Flooring contractors finish large concrete slabs at night, when the concrete has set enough to walk on. The work is heavy and skilled hands are scarce. They need a battery robot that trowels the floor by itself in straight lanes while one operator watches several machines. It must leave no marks of its own travel.

It works in wet cement paste and is hosed down after each shift, from frost to summer heat. It reaches upper floors by crane or site hoist, in parts if need be. People walk near it and slabs have openings, so it must stop for both. The contractors' chargers are for 48 V.

The maker is a small sheet-metal and machining firm. It can't pay for moulds or casting patterns at this volume, and two fitters do all the assembly.

| Target | Value |
|---|---|
| Volume | 20 a year |
| Production cost | about €45,000 |
| Finished area, in 20 m lanes | at least 600 m²/h |
| Work on one charge | 3 h |
| Supply | 48 V, mean draw at most 930 W |
| Length × width × height, ready for work | at most 1,600 × 1,400 × 950 mm |
| Mass | at most 230 kg; heaviest part for transport 80 kg |
| Mean pressure of the running gear on the slab | at most 15 kPa |
| Pull needed to drag the trowelling tools, at worst | 500 N |
| Unevenness that the tools must follow | 15 mm down, 30 mm up, 4° any way |
| Force on a person met in front | at most 150 N |
| Floor openings in its path | detected, and the robot stopped |

The designer's answer:

**What the slab asks for**

The slab sets most of the loads. The tools must rest on it with a steady weight, and whatever carries the robot must press lightly and be wiped out by the tools behind it. So the robot tows its trowels, and their swath has to be wider than its tracks.

Rotating blades on a 600 mm circle are the proven tool. I allow 72 kg for the trowel head, so each of two rotors carries about 353 N. With friction of a half at a mean blade radius of 181 mm, that is 353 × 0.181 × 0.5 = 32 N m a rotor.

One large rotor would do the same width. It would need a circle of 1,090 mm, which makes the robot 490 mm longer: about 1,930 mm against 1,600 allowed. Its torque would also twist the robot off its lane. Two rotors turning against each other cancel that. Two of 700 mm, with the same overlap, would need a guard 1,430 mm wide, over the limit. I stay with 600 mm, 490 mm apart, for a swath of 1,089 mm.

For the running gear I compare wheels and belts. The rest of the robot weighs 128 kg, or 1,256 N. Four wheels 200 mm wide, with 40 mm of contact each, give 39 kPa. Two belts 200 mm wide with 270 mm on the ground give 1,256 / (2 × 200 × 270) = 11.6 kPa. Belts it is. Their outer edges are 1,024 mm apart, so the blades reach about 32 mm beyond them on each side.

**Two rotors that must never meet**

The blade circles overlap by about 110 mm, or a strip would stay unworked between them. The blades therefore pass through each other's circle and must keep their phase. Two motors could lose step and strike, and they need two drivers. I use one motor and six spur gears of module 2.5 in a row, with 56, 29, 29, 38, 44 and 56 teeth. Five meshes reverse the second rotor and hold the two 45° apart.

A 1.5 kW motor gives 4.77 N m. Through a 15:1 reducer and 56/38 teeth, at 88 %, that is 93 N m for both rotors, against 64 needed. The driver's current limit allows 150 N m at the rotors, and 7.8 × 15 = 117 N m at the reducer, which is rated for 120. When a blade jams, the motor's inertia adds to this; that peak is still to be worked out. The gears are case-hardened 16MnCr5. Case and lid are milled from 6061-T6 plate. A casting would need a pattern paid for by twenty machines a year, and all its bores would still go on the mill, so the cost aim decides for plate.

Each rotor has four spring-steel blades on hexagon arms of 42CrMo4. If one arm takes the whole 150 N m at its tip, 280 mm out, it sees 536 N. Between the arm's two bushes that leaves about 74 N m at the edge of its 13 mm retaining groove, or 345 MPa before any notch effect. Unhardened bar has no assured yield point, so the arms must be ordered quenched and tempered, for 750 MPa, and the groove checked for fatigue. A knob above each rotor sets the blade pitch from 0 to 12° in about five turns, through a rod down the hollow shaft and a plate that presses on the arms' levers.

**A head that follows the floor**

If the head were bolted to the body, every swell would shift weight between belts and blades. Instead a carriage with two stainless posts slides in bushes on the body, 33 mm down and 43 mm up, and a gimbal lets the head tilt 5° each way in roll and pitch. Flat blades use 8 mm of the downward travel, so 25 mm remains; full pitch takes 4 mm of the upward travel. The carriage's ends are cut away 36 mm from below. Lower bushes set any deeper would come too near the turning blades; as it is, about 5 mm remains between the blades' bolts and the hitch plate at full lift and tilt. The hitch holds the head in yaw and takes the 500 N pull.

**Crawlers**

Each belt must pull 250 N on a 70 mm pitch radius, or 17.5 N m. A turn on the spot drags the head sideways, 545 mm behind the belts' middle, and asks for more: 500 × 545 / 824 × 0.07 = 23 N m. I size for 50 N m, to allow for the belts' scrubbing and flexing and for caked paste. A 300 W servo with a 70:1 reducer and a 23/19 chain gives 0.95 × 84.7 × 0.85 = 68 N m. One wheel turn lays down 440 mm of belt, so 15 m/min takes 2,890 of the motor's 3,000 rpm. The gearmotor lies inside the belt loop, where the belt and both side plates protect it.

The side plates are laser-cut 6.35 mm aluminium, and the wheels are turned from aluminium bar. Steel wheels would add about 30 kg and use up the mass allowance. Sleeves, rollers and bars are shared between the two crawlers, which saves set-ups.

**Body, power and stopping**

A welded frame of 38.1 mm aluminium tube carries the couplings, and 1.9 mm sheet walls stand on its floor. Two bought 1.4 kWh packs stand side by side under two hatches. Stacked, they would raise the antenna past the 950 mm limit.

Nine tenths of 2.8 kWh over 3 h is 840 W. I estimate 590 W for the trowel, 130 W for the tracks and 100 W for the electronics. The computer has to hold the trowel to its share: 133 rpm at 16 N m a rotor for finishing, about half that speed at 32 N m for floating.

In front, a sprung hoop with a safety edge gives way 30 mm. Two laser scanners look for obstacles. A downward sensor ahead of each belt looks for openings. Behind and beside the head only the guard's safety edge leads, so the safety relay limits its speed to 100 mm/s. A turn through 180° then takes 19 s.

Two cables cross the hitch, for trowel power and for signals. Each runs in a free half circle from an angled plug on the rear wall to a clamp on the gear case lid's bracket, so float and tilt don't pull on the plugs. The sockets for power, signals, tracks and charger differ in size or key.

**Building it and taking it apart**

The fitters build the head on its own bench: shafts and gears in the case, then lid, motor, hitch clevis and guard, and the rotors last. Each crawler is built up on its inner plate. The body gets hitch, electronics, walls and top. Then the crawlers slide on by two pins each, the bumper goes in, and the head is pinned to the gimbal. For transport the bumper pulls off forward, the robot parts into body, two crawlers and head, and the packs lift out. Four screw feet hold the body while the crawlers come off. The centre of mass lies behind all the crawlers' eyes, so the whole robot is slung from two eyes on the head and the crawlers' front pair. The eyes, their screws and the hitch have yet to be calculated for that lift and proof-loaded.

**Check against the brief**

- Area: met by calculation. A 20 m lane takes 80 s and the change of lane 23 s; at 0.98 m a lane that is about 685 m²/h, of 600 asked.
- Three hours, 930 W: to be tested; I estimate 820 W and 3.1 h. At full speed and full torque the packs would last under two hours.
- 48 V: met by two 48 V packs in parallel; whether the contractors' chargers suit them has to be checked.
- Size: met, 1,439 × 1,256 × 830 mm over edges, screw heads and antenna, of 1,600 × 1,400 × 950.
- Mass: met by estimate, about 200 kg of 230 in all and 72 kg of 80 for the head, the heaviest part; both are still to be weighed.
- Ground pressure: met as a mean, 11.6 kPa of 15. The packs stand behind the belts' middle, so the rear ends press harder.
- No marks of its own: to be tested. In a straight lane the blades wipe out the belts' tracks; at the turns it depends on the planned path.
- 500 N pull: motors sufficient. The belts need a grip of 500 / 1,256 = 0.40 on wet paste in a straight lane, and more in a turn on the spot; to be tested.
- Unevenness: not shown when height and tilt combine. A 4° slope moves the gimbal, 127 mm ahead of the rotors, by another 9 mm. With flat blades that asks for 15 + 9 + 8 = 32 mm down, of 33; at full pitch it asks for 30 + 9 + 4 = 43 mm up, which is all there is. Tolerances and the belts' sinking aren't in that sum, so the hitch needs more upward travel, with posts, holders, carriage and plate redrawn so that the blades' bolts still clear the plate. A travel of 25 and 40 mm would do for height and tilt taken singly, but fall 7 and 3 mm short here. The ramp that lifts the gimbal for coupling reaches under it at its lower stop.
- Hosing down: to be tested. Walls and lids have seals, but the fan and the two air inlets are open through their filters, and a filter doesn't stop a jet. So each has a printed hood, open only below and held by the unit's own screws. No level or falling jet reaches the slots: at the inlets, the worse case, it must rise 21 mm in 48, or 23°. The way out under the fan's hood is 84 × 50 = 4,200 mm², against 4,120 in the fan's ring; at each inlet it is 50 × 20 = 1,000 mm², against 912 in the slots. A test must show that the hoods keep out splashes and jets from below, and that enough cooling air still passes in summer heat.
- Wet paste: open. It attacks bare aluminium and zinc, so wheels, side plates, frame and plated parts need an alkali-proof coating or another metal.
- Frost: to be tested. Cold packs give less, and lithium-ion cells mustn't be charged below 0 °C.
- Force in front: to be tested. The two springs reach 130 N at full travel; the hoop's inertia comes on top.
- People beside and behind: open. The edge stops the travel, but the rotors coast without a brake, and the guard is open toward the crawlers. Run-down time and reach to the blades must be worked out, to settle what brake and guard are added.
- Openings: missed in part. A hole that passes between or outside the two beams, or lies behind or beside the head, isn't seen. It has to be covered or kept out of the planned area. That alone doesn't prevent a fall, so more downward sensors must watch the full width in front and the slab behind and beside the head, and stop the robot through the safety relay before a belt or a rotor reaches the opening.
- Volume: to be tested. Cutting, bending, machining, welding and printed chain cases and air hoods need no moulds or patterns, but the two fitters' hours are not yet worked out.
- Cost: not costed; it must be priced against €45,000 before release. The single trowel motor, the plate-milled case and the shared crawler parts serve it.

I haven't yet drawn the added floor sensors, the hitch's longer travel or the added brake and guard into the model below. The sensors' number, places and reach have to be worked out from the smallest opening that can catch a belt, a rotor or a foot of the robot, and from the distance in which it stops. All these changes hold up its release.

design.py (build123d, millimetres) builds the pieces and their assembly, and ends with product, the parts list, where each made piece names the folder of its shop programs. Its other words: bodies: what moves as one, the first standing still; joins: how the copies of a body hold; joints: a tree, each at 0 in the pose drawn; stops: copies that meet at the end of a range; couples: gears, screws, belts and cables; followers: pushed along until they touch; rolls: how it runs on the floor; springs: their two ends; cables: drawn only; order: each copy with the way it comes from, and how far; show: about six seconds of the product at work; along: threaded on before the wire is fixed; digs: goes into the ground; yearly: how many are made in a year; spec: the ratings, loads, sizes and flows of such a product; drives: what moves each axis; tolerances: datums, sizes and fits that matter, by piece. Part 1 of 6:

FILE: design.py
"""Concrete floor trowelling robot: a battery body on two crawlers that tows a twin-rotor trowel head.

+y is forward, +x the robot's right; the rotor axes stand on y = 0.
"""

from contextlib import contextmanager
from functools import cache
from math import acos, asin, atan2, cos, degrees, hypot, pi, radians, sin, sqrt, tan

from build123d import *


# ---------------------------------------------------------------- stock, threads and fits
SKIN, SHEET, PLATE, SLAB, BAR, BLOCK = 1.9, 3.04, 6.35, 9.53, 12.7, 15.88  # sheet and plate gauges
TUBE, TUBE_WALL = 38.1, 3.175
PITCH = {3: 0.5, 4: 0.7, 5: 0.8, 6: 1, 8: 1.25, 10: 1.5, 12: 1.75, 16: 2, 20: 2.5}
CLEAR = {3: 3.4, 4: 4.5, 5: 5.5, 6: 6.6, 8: 9, 10: 11, 12: 13}
CLINCH = {4: (5.4, 7.9), 5: (6.4, 8.7)}  # shank and body of a self-clinching nut
RIVET_NUT, RIVET_NUT_HEAD, RIVET_NUT_L = 7, 8, 11  # M5, small countersunk head, as set
PANEL_THREAD, PANEL_HOLE = 22, 22.5  # IEC 60947-5-1 panel fittings
RUN, PRESS, SEAT, BED = 0.05, 0.06, 0.012, 0.018  # off a running shaft, on a pressed bush, on a bearing journal (k5), off a bearing's bore (N7)
LEAD, RELIEF_W, COUNTERBORE, COUNTERSINK = 0.5, 4, 15, 13.44  # lead-in chamfer, thread relief, counterbore for M8, countersink for M6
KEYS = {6: (6, 3.5, 2.8), 8: (7, 4, 3.3)}  # DIN 6885 by width: height, depth in the shaft, depth in the hub
CORD, CORD_SET, CORD_GROOVE = 1.5, 1.2, 2  # O-rings: section, as squeezed, and the groove's width

# ---------------------------------------------------------------- gear case
ROTOR_X = 245
CASE_R, CASE_WALL, CASE_Z, CASE_H, CASE_FLOOR = 90, 14, 128, 51, 16
LID_T = 16
LID_Z = CASE_Z + CASE_H  # metal to metal, on anaerobic flange sealant
LID_TOP = LID_Z + LID_T
RIM_R = CASE_R - CASE_WALL / 2
LID_SCREWS = [(s * x, t * RIM_R) for s in (-1, 1) for t in (-1, 1) for x in (95, 170, ROTOR_X)] + [
    (s * (ROTOR_X + RIM_R * cos(radians(a))), RIM_R * sin(radians(a))) for s in (-1, 1) for a in (-45, 0, 45)]
DOWELS, DOWEL_L, DOWEL_DEPTH = [(-132, RIM_R), (132, -RIM_R)], 28, 13  # they lead the lid before a bearing enters it
DOWEL_D, DOWEL_SLIP = 6, 6.02  # ISO 2338 m6: tight in the case, sliding in the lid; the two are reamed together and stay a pair
HOUSING_SPIGOT, HOUSING_FLANGE, HOUSING_PCD = 72, 106, 92
SPIGOT_RING, SPIGOT_GROOVE, SPIGOT_LEAD = 69, 4, 1  # O-ring, its depth in the case or lid, and the bore's lead-in
RATING_PLATE, RATING_PLATE_X, PLATE_RIVETS = (78, 44), 11, [(x, y) for x in (-35, 35) for y in (-18, 18)]
FILLER_AT, FILLER_D, FILLER_HOLE, FILLER_SCREWS = (-102, 0), 58, 22, [(0, -22), (0, 22)]
HEAD_EYE_X, HEAD_EYE_Z, HEAD_EYE_SCREW = 135, 220, 13
JUNCTION_AT = (-200, 148)  # on the case's front wall
POWER_CABLE, SIGNAL_CABLE = 12, 8  # across the hitch; each is clamped to a bracket on the lid
STAY_X, STAY_Y, STAY_H, STAY_SHOULDER, STAY_FOOT, STAY_SCREWS = -98, (30, 72), 162, (48, 104), 30, [(-120, 40), (-120, 62)]
STAY_CLAMPS = {POWER_CABLE: (38, 152), SIGNAL_CABLE: (52, 96)}  # their screws: forward, and above the lid
CLAMP_W, CLAMP_T, CLAMP_REACH = 12, 2, 10

# Six spur gears in a row: five meshes turn the rotors against each other
MODULE, BACKLASH, GEAR_W, GEAR_Z = 2.5, 0.15, 20, 154
ROTOR_TEETH, SMALL_TEETH, PINION_TEETH, LARGE_TEETH = 56, 29, 38, 44
TRAIN = (ROTOR_TEETH, SMALL_TEETH, SMALL_TEETH, PINION_TEETH, LARGE_TEETH, ROTOR_TEETH)
GEAR_X = [-ROTOR_X + sum(MODULE * (a + b) / 2 for a, b in zip(TRAIN[:k], TRAIN[1:])) for k in range(len(TRAIN))]
MOTOR_X = GEAR_X[3]
IDLER_X = [GEAR_X[1], GEAR_X[2], GEAR_X[4]]
IDLER_BEARING = (17, 35, 10)  # 6003: tight on the idler, and a sliding fit (H7) in case and lid
IDLER_BORE = IDLER_BEARING[1]
IDLER_SHOULDER, IDLER_FLOAT, IDLER_RELIEF = 22, 0.2, (27, 1.5)
GEAR_BORE, GEAR_HOLES, GEAR_HOLE_PCD, TOOTH_LEAD = 34, 22, 92, 3
LEFT_ROTOR_ANGLE = -10

# Trowel motor, 1.5 kW at 3000 rpm, on a 15:1 planetary reducer
REDUCER_RATIO, REDUCER_D, REDUCER_H, REDUCER_PILOT, REDUCER_PCD, REDUCER_SHAFT = 15, 156, 54, 80, 115, 25
MOTOR_FLANGE, MOTOR_PCD, MOTOR_PILOT, MOTOR_SHAFT = 204, 184, 130, 19  # IEC 80 pilot and shaft, on a wider bolt circle
MOTOR_D, MOTOR_COWL, MOTOR_H, MOTOR_FLANGE_T = 144, 168, 226, 10
NAME_PLATE, NAME_PLATE_ANGLE, COWL_SCREWS = (66, 26), 262, (-30, 90, 210)
MOTOR_Z = LID_TOP + REDUCER_H
SENSOR_R, SENSOR_ANGLE = 68, 112.5  # gear-tooth sensor over the left rotor gear
SENSOR_AT = (-ROTOR_X + SENSOR_R * cos(radians(SENSOR_ANGLE)), SENSOR_R * sin(radians(SENSOR_ANGLE)))

# ---------------------------------------------------------------- rotors
BLADES, BLADE_L, BLADE_W, BLADE_CORNER, BLADE_ROOT = 4, 230, 120, 15, 66
BLADE_PITCH, PITCH_RANGE = 8, (0, 12)
ARM_AF, ARM_ROOT, ARM_HEX, ARM_TIP, JOURNAL = 22.225, 27, 64.5, 280, 16
ARM_GROOVE_R, ARM_GROOVE_W, ARM_GROOVE_D = 43, 4.4, 13  # takes the retaining screw's point; shallow, since the arm is bent between its bushes
DOG_SCREW_L, DOG_POINT, DOG_GAP = 16, (4, 3), PITCH[6] / 4  # run in to the groove's floor, backed off a quarter turn and locked
BLADE_BAR_W, BLADE_BAR_T, BLADE_BAR_ROOT = 19.05, 9.525, 90
BLADE_BOLTS, RIVETS, RIVET_D, RIVET_HEAD = (130, 240), (105, 185, 265), 4, 6.4
BLADE_DROP = ARM_AF / 2 + BLADE_BAR_T + SKIN  # from the arm's axis to the working face
ARM_Z = BLADE_W / 2 * sin(radians(BLADE_PITCH)) + BLADE_DROP * cos(radians(BLADE_PITCH))
DRY_BUSH = (16, 18, 12)
ARM_SEAL, ARM_SEAL_LIP, ARM_SEAL_SEAT, NIPPLE_THREAD = (22, 3), 15.2, 3.5, 5.5  # the seal's lip faces outward: it keeps the paste out and lets spent grease pass
SPIDER_R, SPIDER_W, SPIDER_H, SPIDER_BORE, SPIDER_RECESS = 64, 38, 36, 25, 11
SPIDER_TOP = ARM_Z + SPIDER_H / 2
ARM_BUSHES = ARM_ROOT, SPIDER_R - ARM_SEAL_SEAT - 1.5 - DRY_BUSH[2]
SPIDER_TURN = 45 + 90 / ROTOR_TEETH  # arms from the keyway; the quarter tooth puts the rotors just 45 degrees apart
LEVER_R, LEVER_REACH, LEVER_TAIL, LEVER_AT = 19, 35, 14, ARM_HEX + LEAD + BAR / 2
ADJUSTER_SET, ADJUSTER_HEAD, ADJUSTER_CROWN = 25, 6, 10


def crown_z(pitch):
    """Height of the lever screws' crowns, on which the pressure plate lies, at a blade pitch."""
    centre = ADJUSTER_SET + ADJUSTER_HEAD - ADJUSTER_CROWN
    return ARM_Z - LEVER_REACH * sin(radians(pitch)) + centre * cos(radians(pitch)) + ADJUSTER_CROWN


PRESSURE_Z, PRESSURE_D, PRESSURE_T, PRESSURE_HUB, PRESSURE_H = crown_z(BLADE_PITCH), 176, 6, 55, 30.5
LINER_D, LINER_RINGS = 36, (2.5, 30)  # the plate's sleeve; its O-rings stay beyond both ends of the shaft's slot
LINER_FLANGE, LINER_H, LINER_HOLE = 40, PRESSURE_H + 2, 11
LINER_SHRINK = 0.04  # the press closes the sleeve's bore by this much, to size
PLATE_UP, PLATE_DOWN = crown_z(PITCH_RANGE[0]) - PRESSURE_Z, PRESSURE_Z - crown_z(PITCH_RANGE[1])
CROSS_PIN, CROSS_PIN_H = 8, 16.5
SPRING_WIRE, SPRING_D, SPRING_COILS, SPRING_FREE, SPRING_SEAT = 2.5, 42, 2.5, 44, 10
SPRING_L = PRESSURE_Z + SPRING_SEAT - SPIDER_TOP
CROSS_PIN_Z = PRESSURE_Z + CROSS_PIN_H
SLOT_Z, SLOT_W = CROSS_PIN_Z + (PLATE_UP - PLATE_DOWN) / 2, CROSS_PIN + 0.1
SLOT_L, SLOT_LEAD = PLATE_UP + PLATE_DOWN + SLOT_W, 0.8  # the chamfer's depth at the slot's ends
TAPER = (30, 62, 17.25)  # 30206
CUP_BORE = TAPER[1] - BED
LOWER_BEARING_Z, UPPER_BEARING_Z, HOUSING_Z = 106, 181, 95
ROTOR_SEAL = (30, 47, 7)
LAND_CONE, LAND_LEAD = 28, 3  # 18 degrees, for the seal's lips and the sleeve's O-rings
SHAFT_END, SHAFT_TOP, SHAFT_COLLAR, SHAFT_BORE, SHAFT_BORE_Z = SPIDER_TOP - SPIDER_H + SPIDER_RECESS + LEAD, 198, 42, 18, 61.5
ROTOR_KEY_L = 22
SPIDER_KEY_Z, GEAR_KEY_Z = (SHAFT_END + SPIDER_TOP) / 2, GEAR_Z + 13
ROD_D, ROD_Z, ROD_TOP = 17.462, CROSS_PIN_Z - 7, 180
THRUST, THRUST_CAGE = (8, 16, 5), 3.5  # F8-16M
CAP_D, CAP_BOSS, CAP_H, CAP_FLANGE_T, SHIM_T = 66, 9.5, 23, 7.5, 0.46
CAP_FLOOR = UPPER_BEARING_Z + TAPER[2] + 2 - LID_TOP
KNOB_D, KNOB_T, KNOB_SKIRT, KNOB_HOLE, KNOB_THREAD, KNOB_LEAD = 68, 8, 13, 9.5, 12, 1.5
KNOB_RING, KNOB_RING_Z = 33, 20  # O-ring on the cap's neck: it seals the thread and keeps the knob set
KNOB_BORE = KNOB_RING + 2 * CORD_SET
KNOB_Z = LID_TOP + CAP_H + PLATE_DOWN
KNOB_NECK, KNOB_SPIGOT_L, E_CLIP = 10, 8, (8, 16, 1)  # DIN 6799 8: groove, outside, thickness
DRAG_L = 12  # nylon-tipped M5 screws that keep hand-turned threads set
WASHER_D, WASHER_T = 36, 4

# ---------------------------------------------------------------- guard
RING_R, RING_T, RING_H, RING_Z, RING_END = 340, 9.525, 19.05, 33.5, 48
EDGE_T, EDGE_H = 20, 18  # it switches within 4 and gives 11 more; the ring stops in 10 from 100 mm/s
SPOKE_W, SPOKE_T, SPOKE_BEND, SPOKE_SLOPE = 19.05, 12.7, 20, 15
SPOKE_ROOT, SPOKE_KNEE, SPOKE_FOOT, SPOKE_SCREWS = 57, 125, 25, (66, 82)
SPOKE_LEG = sqrt(RING_R**2 - (SPOKE_W / 2) ** 2) - SPOKE_T / 2
SPOKE_Z = CASE_Z - SPOKE_T / 2
SPOKES = [(x, -90) for x in (-ROTOR_X, -70, 70, ROTOR_X)] + [(s * ROTOR_X, 90 - s * (90 - a)) for s in (-1, 1) for a in (-45, 0, 45)]
HANDLE_D, HANDLE_L, HANDLE_H, HANDLE_BEND, HANDLE_AT = 7.938, 120, 32, 12, 250
GUARD_CLIPS = [(-ROTOR_X, -102), (-45, -90), (200, -90), (ROTOR_X, -54), (ROTOR_X, -24)]

# ---------------------------------------------------------------- body
BODY_X, BODY_L, MID_Y, BODY_TOP = 278, 660, 545, 640
BODY_REAR, BODY_FRONT = MID_Y - BODY_L / 2, MID_Y + BODY_L / 2
FRAME_Z = 222
FRAME_UNDER, FRAME_TOP = FRAME_Z - TUBE / 2, FRAME_Z + TUBE / 2
RAIL_X, END_Y = BODY_X - TUBE / 2, BODY_L / 2 - TUBE / 2
FLOOR_TOP = FRAME_TOP + SHEET
WALL_FLANGE, WALL_SCREW, WALL_RELIEF = 26, 15, 0.5
WALL_GASKET_T, WALL_GASKET_SET = 1, 0.8
WALL_FOOT, WALL_TOP = FLOOR_TOP + WALL_GASKET_SET, BODY_TOP - WALL_GASKET_SET
END_SCREWS, SIDE_SCREWS, SIDE_TOP_SCREWS = (-200, -85, 85, 200), (-240, 0, 240), (120, 240)
FLOOR_SCREW_X = 80
COUPLING_Y, COUPLING_D, COUPLING_SPIGOT, COUPLING_TIP, LATCH_X = 130, 20, 16, 208, 222
COUPLING_PLAY = 0.2  # for the spacing of a crawler's two pins
LATCH_D, LATCH_W, LATCH_BOSS = 14, 5.8, 25
LEG_X, LEG_D, LEG_L, LEG_THREAD, FOOT_Z, FOOT_STUD = 140, 28.575, 100, 30, 70, 110  # jacks, to take the crawlers off
BUSH_D, BUSH_L, BUSH_FLANGE, BUSH_FLANGE_T = 25, 38, 31, 1.5
TOP_LIP = 12
TOP_RIB = (80, 590, 22)
HATCH_X, HATCH_Y, HATCH_W, HATCH_L, HATCH_SEAL = 175, 425, 150, 334, 12
SEAL_T, SEAL_SET = 3, 2.1  # the catches' hooks are set to this squeeze
HATCH_Z = BODY_TOP + SKIN + SEAL_SET
HATCH_EDGE = BODY_X + LEAD + SKIN
HINGE_X, HINGE_Z, HINGE_Y, HINGE_W, HINGE_R = 80, HATCH_Z + SKIN + 4, 122, 50, 4
HINGE_REACH, HINGE_SCREW = (-18, 28), 15
CATCH_Y, CATCH_Z, CATCH_OUT, CATCH_W, CATCH_SCREWS = 128, 612, 8, 30, (-16, -28)
GRIP_X, GRIP_L = 236, 64
STOP_AT = (228, 828)

# Fittings on the walls: (across, height) as seen from outside
BRACKET_X, BRACKET_W, BRACKET_H, BRACKET_OUT, SHELF_Z = 186, 84, 67, 62, 512
BRACKET_HOLES = [(x, z) for x in (-20, 20) for z in (-18, -54)]
PIVOT_X, PIVOT_OUT = 22, 45
GROMMET_X, GROMMET_Z, GROMMET_HOLE = 230, 296, 30
GROMMET_LEAD, GROMMET_WAYS = 5, [(-4.5, 4), (4.5, 4), (4.5, -4), (-4.5, -4)]  # the cables' diameter, and their places in the front pair
CLIP_X, CLIP_Z = 256, 332
FAN_AT, FAN_SIZE, FAN_CUT = (-3, 574), (114, 108), 88
FAN_SCREWS = [(x, y) for x in (-51, 51) for y in (-47, 47)]
RADIO_AT, RADIO_SIZE, RADIO_SCREWS, ANTENNA_TOP = (110, 526), (56, 186, 50), [(0, -60), (0, 60)], 830
TOWER_AT, TOWER_OUT, TOWER_SCREWS, TOWER_Z, TOWER_TOP, TOWER_D = (-132, 300), 34, [(0, -14), (0, 14), (0, 215)], 541, 718, 42
SERVICE_AT, CHARGE_AT = (97, 288), (131, 288)
POWER_AT, POWER_THREAD, SIGNAL_AT = (-40, 420), 40, (-76, 290)  # the head's sockets, behind the motor, with room for a hand round each
KEY_SWITCH_AT = (243, 560)  # on the right wall, by the stop button and 800 from the nearer rotor's axis
SONAR_X, SONAR_Z = 100, 278
LOUVRE_Y, LOUVRE_Z, LOUVRE_SIZE, LOUVRE_CUT, LOUVRE_SCREWS = 243, 306, (78, 78), (44, 56), [(-34, 0), (34, 0)]
AIR_HOOD_WALL, AIR_HOOD_FOOT = 3, 11
FAN_HOOD, LOUVRE_HOOD = (90, 53, 90, 53), (56, 38, 40, 33)  # width, reach above and below the unit's middle, depth
SIDE_BOX_Y, SIDE_BOX_Z, SIDE_BOX, SIDE_BOX_FOOT = 447, 390, (200, 182, 117), 20
SIDE_BOX_SCREWS = [(s * (SIDE_BOX[0] / 2 + 11), z) for s in (-1, 1) for z in (-65, 65)]
GYRO_SIZE, GYRO_H, GYRO_SCREWS, GYRO_LEAD = 94, 72, [(x, y) for x in (-38, 38) for y in (-38, 38)], (-40, 40)
GYRO_Y, GYRO_ANGLE, GYRO_FOOT, GYRO_BOLTS = SIDE_BOX_Y - GYRO_LEAD[0], 101.6, 211, (-27, 27)  # on an angle from the frame rail
GYRO_OUT = GYRO_ANGLE - GYRO_SIZE / 2

# Scanner hoods and bumper
HOOD_Y, HOOD_SIZE, HOOD_CORNER, HOOD_TOP, HOOD_H, HOOD_FOOT = 880, 130, 32, 256, 66, 40
HOOD_X = BODY_X + SHEET + HOOD_SIZE / 2
HOOD_SCREWS, PROBE_Y = (16, 48), 34
SCANNER_SCREWS = [(x, y) for x in (-28, 28) for y in (-28, 28)]
FLOOR_SENSOR, FLOOR_SENSOR_DROP, FLOOR_SENSOR_SCREWS = (31, 20, 11), 54, [(-12.7, 0), (12.7, 0)]  # inside each hood's outer skirt, ahead of the belt
BUMPER_D, BUMPER_WALL, BUMPER_COVER, BUMPER_BEND, BUMPER_FRONT, BUMPER_Z, BUMPER_BARE = 19.05, 2, 25, 240, 1056, 214, 790
BUMPER_TRAVEL = 30  # the robot stops in 25 from 250 mm/s
BUMPER_BLOCK, BUMPER_BLOCK_Y, BUMPER_END, BUMPER_OUT = (31.75, 38.1), (601, 741), 669, 14
BUMPER_WAY, BUMPER_SEAT = (26, 19.5), (608, 621)  # the channel leaves each leg room to swing when one corner is hit
BUMPER_SCREWS = [(y, z) for y in (632, 693) for z in (-14.4, 14.4)]
BUMPER_STOP_Y, BUMPER_STOP_D, PLUG_FLANGE, PLUG_DEPTH = BUMPER_END + 10, 12, 3, 20
PLUG_LEAD = 0.8  # leads the leg past the stop groove's edge when the hoop droops in its play
BUMPER_WIRE, BUMPER_SPRING_D, BUMPER_COILS, BUMPER_FREE = 1.6, 18, 11, 83  # 30 N a leg, 65 N at the end of the travel
BUMPER_SPRING_L = BUMPER_END - PLUG_FLANGE - BUMPER_SEAT[0]

# Batteries and electronics
BATTERY, BATTERY_FOOT = (140, 320, 236), 14
TRAY_H, TRAY_PLAY, TRAY_SCREWS = 45, 1, [(x, y) for x in (-45, 45) for y in (-75, 75)]
FLARE_L, FLARE_ANGLE, FLARE_TAB = 16, 30, 70
STRAP_Y, STRAP_W, STRAP_T, STRAP_Z = 65, 25, 1.5, 13
DECK_Y, DECK_SIZE, MOUNT_H = 732, (470, 202), 20
DECK_MOUNTS = [(x, y) for x in (-222, 222) for y in (-88, 88)]
DECK_TOP = FLOOR_TOP + MOUNT_H + SHEET
BOARD_AT, BOARD_SIZE, BOARD_T, STANDOFF_H = (0, -52), (140, 90), 1.6, 12
BOARD_HOLES = [(x, y) for x in (-65, 65) for y in (-40, 40)]
TERMINAL_PITCH, TERMINAL_Y, HEADER_H = 18, 38, 9.2
TERMINAL_ROWS = {1: ["left sonar", "probe", "computer", "relay", "right sonar", "front lamp", "supply"],
                 -1: ["left drive", "rear lamp", "tower", "head", "trowel drive", "fan", "right drive"]}
TERMINALS = {name: (TERMINAL_PITCH * (k - 3), s * TERMINAL_Y) for s, row in TERMINAL_ROWS.items() for k, name in enumerate(row)}
EAR, EAR_T = 6, 3  # the units' fixing screws stand this far beyond their ends, through feet this thick
UNITS = {  # length between the ears, width, height
    "Track driver": (96, 76, 36), "Controller": (130, 90, 48), "Converter": (96, 84, 36), "Safety relay": (90, 90, 76), "Pack switch": (60, 34, 30), "Junction box": (40, 30, 24),
    "Trowel driver": (104, 130, 48), "Contactor": (44, 44, 58), "Fuse holder": (34, 64, 30), "Fuse box": (32, 56, 30), "Bus block": (110, 30, 32)}
ON_DECK = [("Track driver", -148, -55), ("Track driver", 148, -55), ("Controller", -128, 52), ("Safety relay", 12, 52), ("Converter", 140, 52)]
ON_FLOOR = [("Trowel driver", 0, 376), ("Fuse box", 0, 478), ("Bus block", 0, 600)] + [
    (name, s * x, y) for name, x, y in (("Fuse holder", 62, 492), ("Contactor", 40, 552), ("Pack switch", 118, 610)) for s in (-1, 1)]
TRACK_SOCKETS = [(-190, 610), (190, 610)]

# ---------------------------------------------------------------- hitch: floats, rolls and pitches
HITCH_Z, HITCH_TILT, FLOAT_RANGE = 156, 5, (-33, 43)
CLEVIS_W, CLEVIS_H, CLEVIS_OUT, CLEVIS_T, CLEVIS_SCREWS = 194, 41.275, 53.975, 16, (-60, -20, 20, 60)
PITCH_GAP = TUBE / 2 * (sin(radians(HITCH_TILT)) + cos(radians(HITCH_TILT)) - 1)  # the gimbal's edges are the pitch stops
GIMBAL_Y, GIMBAL_L = CASE_R + CLEVIS_T + PITCH_GAP + TUBE / 2, CLEVIS_W - 2 * CLEVIS_T - 1
ROLL_PIN, ROLL_HOLE, ROLL_DEPTH = 10, 18, 16
ROLL_BUSH, ROLL_FLANGE, ROLL_FLANGE_T, ROLL_PLAY, SPRING_PIN_L = (25, 28, 15), 35, 1.5, 0.2, 36
ROLL_PIN_X = (ROLL_HOLE - ROLL_PIN) / 4 / sin(radians(HITCH_TILT / 2))
LOCK_THREAD, LOCK_HEAD, LOCK_HEAD_T, LOCK_NOSE, LOCK_TAPER, LOCK_RELIEF = 20, 36, 14, 20, 7, 16.4
CLEVIS_LEAD, RAMP_W, RAMP_FLAT, RAMP_L, RAMP_ANGLE, RAMP_SCREWS = 4, 96, 45, 60, 35, [(-40, CLEVIS_T / 2), (40, CLEVIS_T / 2)]
CARRIAGE_Y, CARRIAGE_L, CARRIAGE_H, POST_X = GIMBAL_Y + TUBE + ROLL_FLANGE_T, 364, 50.8, 160
CARRIAGE_STEP = (44, 36)  # lifts the lower holders and the plate's foot over the rotors, at full float and tilt
POST_BUSH, POST_WIPER = (20, 23, 10), (26, 4)
POST_D, POST_HOLE = 19.8, 19.844  # free in its bushes, for the spacing of the two posts
BUFFER_D, BUFFER_T = 32, 5
HOLDER_W, HOLDER_SCREW, HOLDER_EDGE = 40, 11, 11
HOLDER_Z = (HITCH_Z - TUBE / 2 + CARRIAGE_STEP[1] + FLOAT_RANGE[0] - BUFFER_T - BLOCK / 2, HITCH_Z - TUBE / 2 + CARRIAGE_H + FLOAT_RANGE[1] + BUFFER_T + BLOCK / 2)
HOLDER_REACH = BODY_REAR - SLAB - CARRIAGE_Y
POST_FOOT, POST_PIN_Z = HOLDER_Z[0] - BLOCK / 2 - FLOAT_RANGE[1] - 2, HITCH_Z + (CARRIAGE_H + CARRIAGE_STEP[1] - TUBE) / 2
POST_L = round(HOLDER_Z[1] + BLOCK / 2 - FLOAT_RANGE[0] + 2 - POST_FOOT)
HITCH_BOLTS, CRUSH_D, CRUSH_L = (-120, -50, 50, 120), 15, 35
HITCH_WINDOW, HITCH_WINDOW_Z = (240, 46), 166

# ---------------------------------------------------------------- crawlers: u outward from the belt's middle, v forward from MID_Y
TRACK_X, BELT_W, BELT_T = 412, 200, 8
LUG_D, LUG_W, NOTCHES, NOTCH_D = 9, 44, 22, 9.525  # the belt's lugs drive it and guide it
LUGS, LUG_PITCH, BELT_CORD = 55, 20, 2  # the belt keeps its pitch at the cords, which lie this deep under its inner face
WHEEL_D = NOTCHES * LUG_PITCH / pi - 2 * BELT_CORD  # the rim lies inside the pitch circle by the cords' depth
GROOVE_W, GROOVE_DEPTH, WHEEL_GAP = 48, 5, 16
SPAN = 208  # between the side plates
PLATE_OUT = SPAN / 2 + PLATE
WHEEL_V, WHEEL_W, WHEEL_HOLES, WHEEL_HOLE_PCD = 135, 196, 25, 86
WHEEL_Z = BELT_T + WHEEL_D / 2
WHEEL_WEB, WHEEL_RECESS, WHEEL_BORE, SLEEVE_BORE = 45, 118, 25, 20.5
ROAD_D, ROAD_V, ROLLER_L, AXLE_D, ROLLER_BORE = 28.575, [33 * k for k in range(-2, 3)], 204, 12.7, 13.5
ROLLER_BEARING, ROLLER_CAP_BORE, ROLLER_CAP_D, ROLLER_CAP_L = (10, 22, 6), 10.2, 25.4, 6  # 6900, behind a labyrinth cap
ROLLER_SEAT = SPAN / 2 - ROLLER_CAP_L - ROLLER_BEARING[2]
ROAD_Z = BELT_T + ROAD_D / 2
TOP_D, TOP_V, TOP_Z = 50.8, 80, 228  # round these the cords' line is as long as the belt, with the idler as drawn
ROLLERS = [(v, ROAD_Z) for v in ROAD_V] + [(-TOP_V, TOP_Z), (TOP_V, TOP_Z)]
WHEEL_BEARING, WHEEL_SEAL = (20, 47, 14), (20, 30, 7)  # 6204
HUB_BORE = WHEEL_BEARING[1] - BED
HUB_SPIGOT, HUB_FLANGE, HUB_PCD, HUB_DEPTH, HUB_NOSE = 40, 88, 72, 18, 8
IDLER_AXLE_D, WHEEL_FLOAT = 23.812, 0.3
DRIVE_END, WHEEL_KEY_L, SPROCKET_KEY_L = -149, 36, 28
GEARMOTOR_SIZE, GEARMOTOR_PILOT, GEARMOTOR_PCD, GEARMOTOR_SHAFT, GEARMOTOR_RATIO = 76, 70, 85, 22, 70
CHAIN_PITCH, CHAIN_ROLLER, CHAIN_U, CHAIN_LINKS, MOTOR_SPROCKET, WHEEL_SPROCKET = 9.525, 6.35, -122, 50, 19, 23  # ISO 606 06B-1
CHAIN_FREE = CHAIN_LINKS - (MOTOR_SPROCKET + WHEEL_SPROCKET) / 2
CHAIN_SPAN = CHAIN_PITCH / 4 * (CHAIN_FREE + sqrt(CHAIN_FREE**2 - 2 * ((WHEEL_SPROCKET - MOTOR_SPROCKET) / pi) ** 2))  # centres of a new chain
CHAIN_SLOPE, GEARMOTOR_Z = degrees(acos(WHEEL_V / CHAIN_SPAN)), WHEEL_Z + sqrt(CHAIN_SPAN**2 - WHEEL_V**2)
TAKE_UP, MOUNT_SIZE, MOUNT_BORE, MOUNT_RECESS = 3, (120, 80), 30, 3.5  # the motor's flange slides along the chain's line
MOUNT_SCREWS = [(x, y) for x in (-51, 51) for y in (-28, 28)]
CHAIN_CASE_R, CHAIN_CASE_H, CHAIN_CASE_WALL, CHAIN_CASE_EAR = (47, 40), 44, 3, 52
GLAND, GLAND_Z = 16, 178
PORT_D, PORT_COVER, PORT_PCD = 86, 110, 98
AXLE_CAP_D, AXLE_CAP_T, TENSION_TRAVEL = 56, 18, (-5, 9)
JACK_V, JACK_BLOCK, JACK_SCREWS, JACK_L = 87, (14, 38.1, 19.05), (-12, 12), 40
JACK_OUT = 13  # off the side plate, so that a spanner takes the lock nut
HANGER_V, HANGER_Z, HANGER_D, HANGER_GROOVE = 48, 203, 22.225, (15, 5)
TIE_AT = (82, 162)  # a third hanger bar ties the side plates over the idler
WING_X, WING_L, WING_Z, WING_H, WING_ARCH = 594, 374, 214, 48, 17
WING_IN = TRACK_X - PLATE_OUT - BAR
WING_TOP, WING_BAR_L, WING_SCREWS = WING_Z + WING_H / 2, WING_L - 2 * BAR, (-13, 13)
STANDOFF_L = WING_X - BAR - TRACK_X - PLATE_OUT
EYE_D, EYE_HOLE, EYE_Z = 44, 24, 252
EYE_SCREW = EYE_D / 2 - BAR / 2
FENDER_X, FENDER_W, FENDER_Z, FENDER_SKIRT, FENDER_DECK = 395.5, 189, 292, 26, 190
BRIDGE_W, BRIDGE_H, BRIDGE_POST = 179, 32, 20
BRIDGE_SCREW = (BRIDGE_W - BRIDGE_POST) / 2
SCRAPER_T, SCRAPER_Z, SCRAPER_EDGE, SCRAPER_SCREWS = 4, 224, 158.5, (-50, 0, 50)

UP, DOWN, RIGHT, LEFT, FORE, AFT = (0, 0, 1), (0, 0, -1), (1, 0, 0), (-1, 0, 0), (0, 1, 0), (0, -1, 0)
STANDING = (Align.CENTER, Align.CENTER, Align.MIN)


# ================================================================ features
def on(point, way=UP, across=None):
    """A frame at a point, with its z along way."""
    return Location(Plane(origin=point, x_dir=across, z_dir=way))


def spots(points, z=0, way=UP):
    return [on((x, y, z), way) for x, y in points]


def circle_of(pcd, count=4, start=45, centre=(0, 0)):
    turns = [radians(start + 360 * k / count) for k in range(count)]
    return [(centre[0] + pcd / 2 * cos(a), centre[1] + pcd / 2 * sin(a)) for a in turns]


def turned(*outline, axis=None, mode=Mode.ADD):
    """Revolves an outline of (diameter, z); a third number is a chamfer on that corner."""
    corners = [Vector(p[0] / 2, p[1]) for p in outline]
    points = []
    for k, (corner, given) in enumerate(zip(corners, outline)):
        neighbours = corners[k - 1], corners[(k + 1) % len(corners)]
        points += [corner + (other - corner).normalized() * given[2] for other in neighbours] if len(given) > 2 else [corner]
    with BuildPart() as body:
        with BuildSketch(Plane.XZ):
            Polygon(*points, align=None)
        revolve(axis=Axis.Z)
    with Locations(*(axis or [Location()])):
        add(body.part, mode=mode)


def block(x, y, z, radius=0, mode=Mode.ADD):
    """A block between the limits x, y and z, its upright edges rounded."""
    with BuildSketch(Plane.XY.offset(z[0])) as plan:
        with Locations((sum(x) / 2, sum(y) / 2)):
            RectangleRounded(x[1] - x[0], y[1] - y[0], radius) if radius else Rectangle(x[1] - x[0], y[1] - y[0])
    extrude(plan.sketch, z[1] - z[0], mode=mode)


def about(size):
    return -size / 2, size / 2


def drill(d, depth, frames, point=False):
    """Holes down the frames' -z: cut off square, or ending in the drill's point."""
    turned((0, 0), (d, 0), (d, -depth), (0, -depth - 0.3 * d * point), axis=frames, mode=Mode.SUBTRACT)


def tap(d, depth, frames):
    """Blind threads: the tap drill goes three pitches deeper."""
    core, end = round(d - PITCH[d] + 0.01, 1), depth + 3 * PITCH[d]
    turned((0, 0), (d, 0), (d, -depth), (core, -depth), (core, -end), (0, -end - 0.3 * core), axis=frames, mode=Mode.SUBTRACT)


def countersink(d, head, depth, frames):
    turned((0, 0), (head, 0), (d, (d - head) / 2), (d, -depth), (0, -depth), axis=frames, mode=Mode.SUBTRACT)


def socket_hole(d, depth, frames, point=False):
    """Reamed seats with a lead-in."""
    drill(d, depth, frames, point)
    countersink(d, d + 2 * LEAD, 2 * LEAD, frames)


def pierce(d, points):
    """Round holes in the sketch that is being drawn."""
    with Locations(*points):
        Circle(d / 2, mode=Mode.SUBTRACT)


def hexagon(flats, z0, z1, mode=Mode.ADD):
    with BuildSketch(Plane.XY.offset(z0)) as plan:
        RegularPolygon(flats / 2, 6, major_radius=False)
    extrude(plan.sketch, z1 - z0, mode=mode)


def keyseat(width, length, shaft, z):
    """DIN 6885 A seat on the +x side of a shaft."""
    with BuildSketch(Plane.YZ.offset(shaft / 2 - KEYS[width][1])) as seat:
        with Locations((0, z)):
            SlotOverall(length, width, rotation=90)
    extrude(seat.sketch, width, mode=Mode.SUBTRACT)


def keyway(width, bore, z):
    """DIN 6885 keyway on the +x side of a bore."""
    block((0, bore / 2 + KEYS[width][2]), about(width), z, mode=Mode.SUBTRACT)


def flange(middle, length, out, up, leg, t):
    """A square bend, inside radius t, on the outside corner line through middle: the sheet runs out, then up."""
    plane = Plane(origin=middle, x_dir=out, z_dir=Vector(out).cross(Vector(up)))
    with BuildSketch(plane) as section:
        with BuildLine():
            RadiusArc((-2 * t, 0), (0, 2 * t), -2 * t)
            Polyline((0, 2 * t), (0, leg), (-t, leg), (-t, 2 * t))
            RadiusArc((-t, 2 * t), (-2 * t, t), t)
            Line((-2 * t, t), (-2 * t, 0))
        make_face()
    extrude(section.sketch, length / 2, both=True)


def lip(start, length, out, up, leg, t, angle):
    """A shallow bend, inside radius t, that begins at start on its outside face: the sheet runs out, then turns up by the angle."""
    with BuildSketch(Plane(origin=start, x_dir=out, z_dir=Vector(out).cross(Vector(up)))) as section:
        with BuildLine():
            outer, inner = CenterArc((0, 2 * t), 2 * t, -90, angle), CenterArc((0, 2 * t), t, -90, angle)
            ahead = (outer % 1) * leg
            Polyline(outer @ 1, outer @ 1 + ahead, inner @ 1 + ahead, inner @ 1)
            Line(outer @ 0, inner @ 0)
        make_face()
    extrude(section.sketch, length / 2, both=True)


def parting_line(x, y, z, radius):
    """The seam round a housing that lies between the limits x and y."""
    with BuildSketch(Plane.XY.offset(z)) as band:
        with Locations((sum(x) / 2, sum(y) / 2)):
            Rectangle(x[1] - x[0] + 2, y[1] - y[0] + 2)
            RectangleRounded(x[1] - x[0] - 2, y[1] - y[0] - 2, radius - 1, mode=Mode.SUBTRACT)
    extrude(band.sketch, 1, mode=Mode.SUBTRACT)


def ring_groove(d, root, z):
    """The corners of an O-ring's groove in a turned outline, in the order of rising z."""
    low, high = z - CORD_GROOVE / 2, z + CORD_GROOVE / 2
    return [(d, low), (root, low), (root, high), (d, high)]


def wrapped(wheels, grow=0):
    """The face inside a taut band round wheels (x, y, radius), listed anticlockwise."""
    def rim(wheel, angle):
        return wheel[0] + (wheel[2] + grow) * cos(angle), wheel[1] + (wheel[2] + grow) * sin(angle)

    pairs = list(zip(wheels, wheels[1:] + wheels[:1]))
    normals = [atan2(b[1] - a[1], b[0] - a[0]) - acos((a[2] - b[2]) / hypot(b[0] - a[0], b[1] - a[1])) for a, b in pairs]
    with BuildSketch() as face:
        with BuildLine():
            for k, (a, b) in enumerate(pairs):
                arrive, leave = normals[k - 1], normals[k]
                ThreePointArc(rim(a, arrive), rim(a, arrive + (leave - arrive) % (2 * pi) / 2), rim(a, leave))
                Line(rim(a, leave), rim(b, leave))
        make_face()
    return face.sketch


def tip_diameter(teeth):
    return MODULE * (teeth + 2)


def gear_face(teeth):
    """Involute spur gear, 20 degrees, with a tooth on +x."""
    pitch_r = MODULE * teeth / 2
    base, tip, root = pitch_r * cos(radians(20)), pitch_r + MODULE, pitch_r - 1.25 * MODULE

    def involute(r):
        pressure = acos(min(base / r, 1))
        return tan(pressure) - pressure

    def flank(r, middle, side):
        angle = middle + side * ((pi * MODULE / 2 - BACKLASH) / 2 / pitch_r + involute(pitch_r) - involute(r))
        return r * cos(angle), r * sin(angle)

    radii = [root + (tip - root) * k / 5 for k in range(6)]
    with BuildSketch() as face:
        with BuildLine():
            for k in range(teeth):
                middle = 2 * pi * k / teeth
                Spline(*[flank(r, middle, -1) for r in radii])
                RadiusArc(flank(tip, middle, -1), flank(tip, middle, 1), -tip)
                Spline(*[flank(r, middle, 1) for r in reversed(radii)])
                RadiusArc(flank(root, middle, 1), flank(root, middle + 2 * pi / teeth, -1), -root)
        make_face()
    return face.sketch


def swept(corners, bend, d, bore=0):
    """Round rod or tube along a bent centre line."""
    with BuildLine() as path:
        FilletPolyline(*corners, radius=bend)
    with BuildSketch(Plane(origin=corners[0], z_dir=Vector(corners[1]) - Vector(corners[0]))) as section:
        Circle(d / 2)
        if bore:
            Circle(bore / 2, mode=Mode.SUBTRACT)
    sweep(section.sketch, path.wire())


# ================================================================ trowel head
def rotor_flange_holes():
    return [p for s in (-1, 1) for p in circle_of(HOUSING_PCD, centre=(s * ROTOR_X, 0))]


def spoke_holes():
    return [(x + r * cos(radians(a)), r * sin(radians(a))) for x, a in SPOKES for r in SPOKE_SCREWS]


def idler_seats(frames):
    """Seats for 6003 outer rings, relieved under the inner ring."""
    outer, width, (relief, deeper) = IDLER_BORE, IDLER_BEARING[2], IDLER_RELIEF
    turned((0, 0), (outer + 2 * LEAD, 0), (outer, -LEAD), (outer, -width), (relief, -width), (relief, -width - deeper), (0, -width - deeper),
           axis=frames, mode=Mode.SUBTRACT)


RATING_FACE = on((RATING_PLATE_X, -CASE_R, CASE_Z + CASE_H - RATING_PLATE[1] / 2 - 1), AFT, RIGHT)


def head_eye_screws():
    return [on((s * HEAD_EYE_X + x, CASE_R, HITCH_Z), FORE) for s in (-1, 1) for x in (-HEAD_EYE_SCREW, HEAD_EYE_SCREW)]


def junction_screws():
    return [on((x, CASE_R, z), FORE) for x, z in unit_screws([("Junction box", *JUNCTION_AT)])]


def make_gear_case():
    with BuildPart() as case:
        with BuildSketch():
            SlotCenterToCenter(2 * ROTOR_X, 2 * CASE_R)
            pierce(HOUSING_SPIGOT, [(-ROTOR_X, 0), (ROTOR_X, 0)])
        extrude(amount=CASE_H)
        with BuildSketch(Plane.XY.offset(CASE_FLOOR)):
            SlotCenterToCenter(2 * ROTOR_X, 2 * (CASE_R - CASE_WALL))
        extrude(amount=CASE_H, mode=Mode.SUBTRACT)
        idler_seats(spots([(x, 0) for x in IDLER_X], CASE_FLOOR))
        tap(6, 16, spots(LID_SCREWS, CASE_H))
        drill(DOWEL_D, DOWEL_DEPTH, spots(DOWELS, CASE_H), point=True)
        tap(6, 10, spots(rotor_flange_holes() + spoke_holes(), 0, DOWN))
        countersink(HOUSING_SPIGOT, HOUSING_SPIGOT + 2 * SPIGOT_LEAD, 2 * SPIGOT_LEAD, spots([(-ROTOR_X, 0), (ROTOR_X, 0)], 0, DOWN))
        drill(8, CASE_WALL, [on((x, CASE_R, HITCH_Z - CASE_Z), FORE) for x in CLEVIS_SCREWS] + [Pos(0, 0, -CASE_Z) * frame for frame in head_eye_screws()])
        tap(4, 8, [Pos(0, 0, -CASE_Z) * frame for frame in junction_screws()])
        drill(2, 6, [Pos(0, 0, -CASE_Z) * RATING_FACE * Pos(point) for point in PLATE_RIVETS], point=True)
    return case.part


def make_case_lid():
    reducer_screws = circle_of(REDUCER_PCD, centre=(MOTOR_X, 0))
    with BuildPart() as lid:
        with BuildSketch():
            SlotCenterToCenter(2 * ROTOR_X, 2 * CASE_R)
            pierce(HOUSING_SPIGOT, [(-ROTOR_X, 0), (ROTOR_X, 0)])
            pierce(REDUCER_PILOT, [(MOTOR_X, 0)])
            pierce(CLEAR[6], LID_SCREWS)
            pierce(CLEAR[8], reducer_screws)
            pierce(12, [SENSOR_AT])
            pierce(FILLER_HOLE, [FILLER_AT])
        extrude(amount=LID_T)
        idler_seats(spots([(x, 0) for x in IDLER_X], 0, DOWN))
        drill(COUNTERBORE, 8, spots(reducer_screws, 0, DOWN))
        socket_hole(DOWEL_SLIP, LID_T, spots(DOWELS, 0, DOWN))
        countersink(HOUSING_SPIGOT, HOUSING_SPIGOT + 2 * SPIGOT_LEAD, 2 * SPIGOT_LEAD, spots([(-ROTOR_X, 0), (ROTOR_X, 0)], LID_T))
        tap(6, 10, spots(rotor_flange_holes(), LID_T))
        tap(4, 8, spots(shifted(FILLER_SCREWS, FILLER_AT), LID_T))
        tap(5, 9, spots(STAY_SCREWS, LID_T))
    return lid.part


def make_filler_cover():
    """Over the hole through which the case is filled with grease; it goes on with sealant."""
    with BuildPart() as cover:
        with BuildSketch():
            Circle(FILLER_D / 2)
            pierce(CLEAR[4], FILLER_SCREWS)
        extrude(amount=SHEET)
    return cover.part


def make_cable_bracket():
    """Takes the pull of the hitch's two cable loops off the motor and the junction box. x is forward, y the height above the lid"""
    (back, front), (tip, shoulder) = STAY_Y, STAY_SHOULDER
    with BuildPart() as bracket:
        with BuildSketch() as upright:
            Polygon((back, 2 * SHEET), (front, 2 * SHEET), (front, shoulder), (tip, STAY_H), (back, STAY_H), align=None)
            fillet([v for v in upright.vertices() if v.Y > STAY_FOOT], 5)
            pierce(CLINCH[5][0], STAY_CLAMPS.values())
        extrude(amount=-SHEET)
        flange(((back + front) / 2, 0, 0), front - back, AFT, DOWN, STAY_FOOT, SHEET)
        drill(CLEAR[5], SHEET, [on((y, 0, x - STAY_X), AFT) for x, y in STAY_SCREWS])
    return bracket.part


def make_rating_plate():
    with BuildPart() as plate:
        block(about(RATING_PLATE[0]), about(RATING_PLATE[1]), (0, SKIN), 3)
        drill(2.3, SKIN, spots(PLATE_RIVETS, SKIN))
    return plate.part


def make_head_eye():
    """The robot's centre of mass lies behind the crawlers' eyes, so it is slung from these two and the crawlers' front pair"""
    return lifting_lug(HEAD_EYE_Z - HITCH_Z, HEAD_EYE_SCREW, 8)


def make_cap_shim():
    """Picked by its thickness, to leave the rotor shaft 0.05 of end float"""
    with BuildPart() as shim:
        with BuildSketch():
            Circle(HOUSING_FLANGE / 2)
            Circle(HOUSING_SPIGOT / 2 + LEAD, mode=Mode.SUBTRACT)
            pierce(CLEAR[6], circle_of(HOUSING_PCD))
        extrude(amount=SHIM_T)
    return shim.part


SPIGOT_D, SPIGOT_ROOT = HOUSING_SPIGOT - RUN, HOUSING_SPIGOT - 2 * CORD_SET


def make_bearing_housing():
    """Under the case: cup of the lower 30206 and a 30 x 47 x 7 lip seal. z = 0 is the case's underside."""
    end, seat = HOUSING_Z - CASE_Z, LOWER_BEARING_Z - CASE_Z
    with BuildPart() as housing:
        turned((ROTOR_SEAL[1], end, LEAD), (78, end, 2), (78, -8), (HOUSING_FLANGE, -8, LEAD), (HOUSING_FLANGE, 0, LEAD), (SPIGOT_D, 0),
               *ring_groove(SPIGOT_D, SPIGOT_ROOT, SPIGOT_GROOVE), (SPIGOT_D, 8, LEAD), (CUP_BORE, 8, LEAD), (CUP_BORE, seat), (54, seat), (54, seat - 2),
               (38, seat - 2), (38, end + ROTOR_SEAL[2]), (ROTOR_SEAL[1], end + ROTOR_SEAL[2]))
        drill(CLEAR[6], 8, spots(circle_of(HOUSING_PCD)))
    return housing.part

def make_bearing_cap():
    """On the lid: cup of the upper 30206, and the nut of the pitch screw. z = 0 is the lid's top."""
    end, seat, neck = UPPER_BEARING_Z - LID_TOP, UPPER_BEARING_Z + TAPER[2] - LID_TOP, KNOB_BORE - 0.2
    with BuildPart() as cap:
        turned((CUP_BORE, end, LEAD), (SPIGOT_D, end, LEAD), *ring_groove(SPIGOT_D, SPIGOT_ROOT, -SPIGOT_GROOVE), (SPIGOT_D, SHIM_T), (HOUSING_FLANGE, SHIM_T, LEAD),
               (HOUSING_FLANGE, CAP_FLANGE_T, 1), (CAP_D, CAP_FLANGE_T), (CAP_D, CAP_BOSS, LEAD), (neck, CAP_BOSS), *ring_groove(neck, KNOB_RING, KNOB_RING_Z),
               (neck, CAP_H, LEAD), (KNOB_THREAD, CAP_H), (KNOB_THREAD, CAP_FLOOR), (54, CAP_FLOOR), (54, seat), (CUP_BORE, seat))
        drill(CLEAR[6], CAP_FLANGE_T, spots(circle_of(HOUSING_PCD), CAP_FLANGE_T))
    return cap.part


def make_rotor_shaft():
    """Bored for the push rod; z is the height above the floor. Its land stands in the splash: it is stainless, ground, and hard under the seal"""
    journal, slide, collar = TAPER[0] + SEAT, TAPER[0] - RUN, LOWER_BEARING_Z + TAPER[2]
    with BuildPart() as shaft:
        turned((0, SHAFT_END), (SPIDER_BORE - 2 * SEAT, SHAFT_END, LEAD), (SPIDER_BORE - 2 * SEAT, SPIDER_TOP), (LAND_CONE, SPIDER_TOP),
               (slide, SPIDER_TOP + LAND_LEAD), (slide, LOWER_BEARING_Z - 1), (journal, LOWER_BEARING_Z), (journal, collar), (SHAFT_COLLAR, collar, LEAD), (SHAFT_COLLAR, GEAR_Z, LEAD),
               (GEAR_BORE - 2 * SEAT, GEAR_Z), (GEAR_BORE - 2 * SEAT, UPPER_BEARING_Z - LEAD, LEAD), (journal, UPPER_BEARING_Z - LEAD),
               (journal, SHAFT_TOP, LEAD), (0, SHAFT_TOP))
        drill(SHAFT_BORE, SHAFT_TOP - SHAFT_BORE_Z, [on((0, 0, SHAFT_TOP))], point=True)
        tap(10, 18, [on((0, 0, SHAFT_END), DOWN)])
        keyseat(8, ROTOR_KEY_L, SPIDER_BORE, SPIDER_KEY_Z)
        keyseat(8, ROTOR_KEY_L, GEAR_BORE, GEAR_KEY_Z)
        with BuildSketch(Plane.YZ):  # the slot's ends are the stops of the blade pitch
            with Locations((0, SLOT_Z)):
                SlotOverall(SLOT_L, SLOT_W, rotation=90)
        extrude(amount=TAPER[0], both=True, mode=Mode.SUBTRACT)
        for s in (-1, 1):  # both mouths are chamfered, for the O-ring that passes them on assembly
            with BuildSketch(Plane.YZ.offset(s * (slide / 2 - SLOT_LEAD))) as foot:
                with Locations((0, SLOT_Z)):
                    SlotOverall(SLOT_L, SLOT_W, rotation=90)
            with BuildSketch(Plane.YZ.offset(s * (slide / 2 + SLOT_LEAD))) as mouth:
                with Locations((0, SLOT_Z)):
                    SlotOverall(SLOT_L + 4 * SLOT_LEAD, SLOT_W + 4 * SLOT_LEAD, rotation=90)
            loft([foot.sketch, mouth.sketch], ruled=True, mode=Mode.SUBTRACT)
    return shaft.part


def make_rotor_gear():
    hub = UPPER_BEARING_Z - GEAR_Z
    with BuildPart() as gear:
        extrude(gear_face(ROTOR_TEETH), GEAR_W)
        turned((0, GEAR_W), (50, GEAR_W), (50, hub, LEAD), (0, hub))
        turned((0, 0), (GEAR_BORE + 2, 0), (GEAR_BORE, 1), (GEAR_BORE, hub - LEAD), (GEAR_BORE + 2 * LEAD, hub), (0, hub), mode=Mode.SUBTRACT)
        drill(GEAR_HOLES, GEAR_W, spots(circle_of(GEAR_HOLE_PCD, 6, 30), GEAR_W))
        keyway(8, GEAR_BORE, (0, hub))
    return gear.part


def make_pinion():
    """Its teeth are chamfered below, to find their meshes as the lid goes on"""
    tip = tip_diameter(PINION_TEETH)
    with BuildPart() as gear:
        extrude(gear_face(PINION_TEETH), GEAR_W)
        turned((tip - 2 * TOOTH_LEAD - 2, -1), (tip + 2, -1), (tip + 2, TOOTH_LEAD + 1), mode=Mode.SUBTRACT)
        turned((0, 0), (REDUCER_SHAFT + 2 * LEAD, 0), (REDUCER_SHAFT, LEAD), (REDUCER_SHAFT, GEAR_W - LEAD), (REDUCER_SHAFT + 2 * LEAD, GEAR_W), (0, GEAR_W),
               mode=Mode.SUBTRACT)
        keyway(8, REDUCER_SHAFT, (0, GEAR_W))
    return gear.part


IDLER_SHOULDERS = CASE_Z + CASE_FLOOR - GEAR_Z, LID_Z - IDLER_FLOAT - GEAR_Z
IDLER_ENDS = IDLER_SHOULDERS[0] - IDLER_BEARING[2], IDLER_SHOULDERS[1] + IDLER_BEARING[2]


def idler_gear(teeth):
    """Gear and both journals in one"""
    journal, (low, high), (foot, top) = IDLER_BEARING[0] + SEAT, IDLER_SHOULDERS, IDLER_ENDS
    with BuildPart() as gear:
        extrude(gear_face(teeth), GEAR_W)
        turned((0, foot), (journal, foot, LEAD), (journal, low), (IDLER_SHOULDER, low), (IDLER_SHOULDER, 0, 1.5), (40, 0), (40, GEAR_W),
               (IDLER_SHOULDER, GEAR_W, 1.5), (IDLER_SHOULDER, high), (journal, high), (journal, top, LEAD), (0, top))
    return gear.part


def make_small_idler():
    return idler_gear(SMALL_TEETH)


def make_large_idler():
    return idler_gear(LARGE_TEETH)


def make_end_washer():
    with BuildPart() as washer:
        turned((CLEAR[10], 0), (WASHER_D, 0, LEAD), (WASHER_D, WASHER_T, LEAD), (CLEAR[10], WASHER_T))
    return washer.part


def make_spider():
    """z = 0 is the plane of the arms. Each socket is greased between its bushes; the way is tapped from both sides, to suit either rotor"""
    arms = [Rot(0, 0, SPIDER_TURN + 360 * k / BLADES) for k in range(BLADES)]
    mouths = [arm * on((SPIDER_R, 0, 0), RIGHT) for arm in arms]
    with BuildPart() as spider:
        with BuildSketch() as cross:
            Rectangle(2 * SPIDER_R, SPIDER_W, rotation=SPIDER_TURN)
            Rectangle(SPIDER_W, 2 * SPIDER_R, rotation=SPIDER_TURN)
            fillet([v for v in cross.vertices() if hypot(v.X, v.Y) < SPIDER_W], 16)
            fillet([v for v in cross.vertices() if hypot(v.X, v.Y) > SPIDER_R], 4)
        extrude(amount=SPIDER_H / 2, both=True)
        drill(WASHER_D + 2, SPIDER_RECESS, [on((0, 0, -SPIDER_H / 2), DOWN)])
        socket_hole(SPIDER_BORE, SPIDER_H, [on((0, 0, SPIDER_H / 2))])
        keyway(8, SPIDER_BORE, about(SPIDER_H))
        socket_hole(ARM_SEAL[0], ARM_SEAL_SEAT, mouths, point=True)
        drill(DRY_BUSH[1], SPIDER_R - ARM_ROOT + 2, mouths, point=True)
        drill(6, SPIDER_H / 2, [arm * on((ARM_GROOVE_R, 0, SPIDER_H / 2)) for arm in arms])
        drill(6, SPIDER_W, [arm * on((ARM_GROOVE_R, SPIDER_W / 2, 0), FORE) for arm in arms])
    return spider.part


def make_blade_arm():
    """Along z, measured from the rotor's axis; the blade lies under the flat on -y. Chamfers lead the seal's lip onto the journal and out of the groove."""
    journal, groove = JOURNAL - RUN, (ARM_GROOVE_R - ARM_GROOVE_W / 2, ARM_GROOVE_R + ARM_GROOVE_W / 2)
    with BuildPart() as arm:
        hexagon(ARM_AF, ARM_HEX, ARM_TIP)
        turned((0, ARM_ROOT), (journal, ARM_ROOT, 1), (journal, groove[0]), (ARM_GROOVE_D, groove[0]), (ARM_GROOVE_D, groove[1]), (journal, groove[1], LEAD),
               (journal, ARM_HEX), (0, ARM_HEX))
        drill(CLEAR[8], ARM_AF, [on((0, ARM_AF / 2, r), FORE) for r in BLADE_BOLTS])
    return arm.part


def make_pitch_lever():
    with BuildPart() as lever:
        with BuildSketch():
            Circle(LEVER_R)
            with Locations(((LEVER_REACH + 9) / 2, 0)):
                RectangleRounded(LEVER_REACH + 9, LEVER_TAIL, 3)
            RegularPolygon((ARM_AF + 0.25) / 2, 6, major_radius=False, mode=Mode.SUBTRACT)
        extrude(amount=BAR / 2, both=True)
        drill(6, LEVER_TAIL, [on((LEVER_REACH, LEVER_TAIL / 2, 0), FORE)])
        drill(5, LEVER_R, [on((0, LEVER_R, 0), FORE)])
    return lever.part


def make_blade():
    """x is measured from the rotor's axis; z = 0 is the working face. It is turned round when one edge has worn."""
    with BuildPart() as blade:
        block((BLADE_ROOT, BLADE_ROOT + BLADE_L), about(BLADE_W), (0, SKIN), BLADE_CORNER)
        countersink(RIVET_D + 0.1, RIVET_HEAD, SKIN, spots([(r, 0) for r in RIVETS], 0, DOWN))
    return blade.part


def make_blade_bar():
    with BuildPart() as bar:
        block((BLADE_BAR_ROOT, ARM_TIP), about(BLADE_BAR_W), (0, BLADE_BAR_T))
        countersink(RIVET_D + 0.1, RIVET_HEAD, BLADE_BAR_T, spots([(r, 0) for r in RIVETS], BLADE_BAR_T))
        drill(8, BLADE_BAR_T, spots([(r, 0) for r in BLADE_BOLTS], BLADE_BAR_T))
    return bar.part


def make_pressure_plate():
    with BuildPart() as plate:
        turned((LINER_D, SPRING_SEAT, LEAD), (SPRING_D + 2, SPRING_SEAT), (SPRING_D + 2, 0, LEAD), (PRESSURE_D, 0, LEAD), (PRESSURE_D, PRESSURE_T, 2),
               (PRESSURE_HUB, PRESSURE_T, 2), (PRESSURE_HUB, PRESSURE_H, 1), (LINER_D, PRESSURE_H, LEAD))
        drill(CROSS_PIN, PRESSURE_HUB, [on((PRESSURE_HUB / 2, 0, CROSS_PIN_H), RIGHT)])
    return plate.part


LINER_ROOT = TAPER[0] + 2 * CORD_SET


def make_plate_sleeve():
    """Pressed into the pressure plate down to its flange; it slides on the shaft and keeps the slurry out of its slot.
    The cross pin is tight in the plate and the push rod alone: it clears this hole with the sleeve up to 4 degrees out of line"""
    outside, bore = LINER_D + PRESS, TAPER[0] + LINER_SHRINK
    grooves = [corner for z in LINER_RINGS for corner in ring_groove(bore, LINER_ROOT, z)]
    with BuildPart() as sleeve:
        turned((LINER_FLANGE, LINER_H, 0.3), (LINER_FLANGE, PRESSURE_H), (outside, PRESSURE_H), (outside, 0, LEAD), (bore, 0, 0.3), *grooves, (bore, LINER_H, 0.3))
        drill(LINER_HOLE, PRESSURE_HUB, [on((PRESSURE_HUB / 2, 0, CROSS_PIN_H), RIGHT)])
    return sleeve.part


def make_return_spring():
    """Keeps the push rod up against its thrust bearing when the head is off the slab"""
    with BuildPart() as spring:
        turned((SPRING_D - 2 * SPRING_WIRE, 0), (SPRING_D, 0), (SPRING_D, SPRING_L), (SPRING_D - 2 * SPRING_WIRE, SPRING_L))
    return spring.part


def make_push_rod():
    with BuildPart() as rod:
        turned((0, ROD_Z), (ROD_D, ROD_Z), (ROD_D, ROD_TOP, LEAD), (0, ROD_TOP))
        drill(THRUST[0] + LEAD, KNOB_SPIGOT_L - THRUST[2] + 2, [on((0, 0, ROD_TOP))], point=True)
        drill(CROSS_PIN, ROD_D, [on((ROD_D / 2, 0, CROSS_PIN_Z), RIGHT)])
    return rod.part


KNOB_STEM = KNOB_Z - ROD_TOP - THRUST[2]
KNOB_CLIP = LID_TOP + CAP_FLOOR - PLATE_UP - KNOB_Z  # the E-clip's top; it meets the cap at no pitch
KNOB_GROOVE, KNOB_THREAD_END = (KNOB_CLIP - E_CLIP[2] - 0.1, KNOB_CLIP), KNOB_CLIP + 2
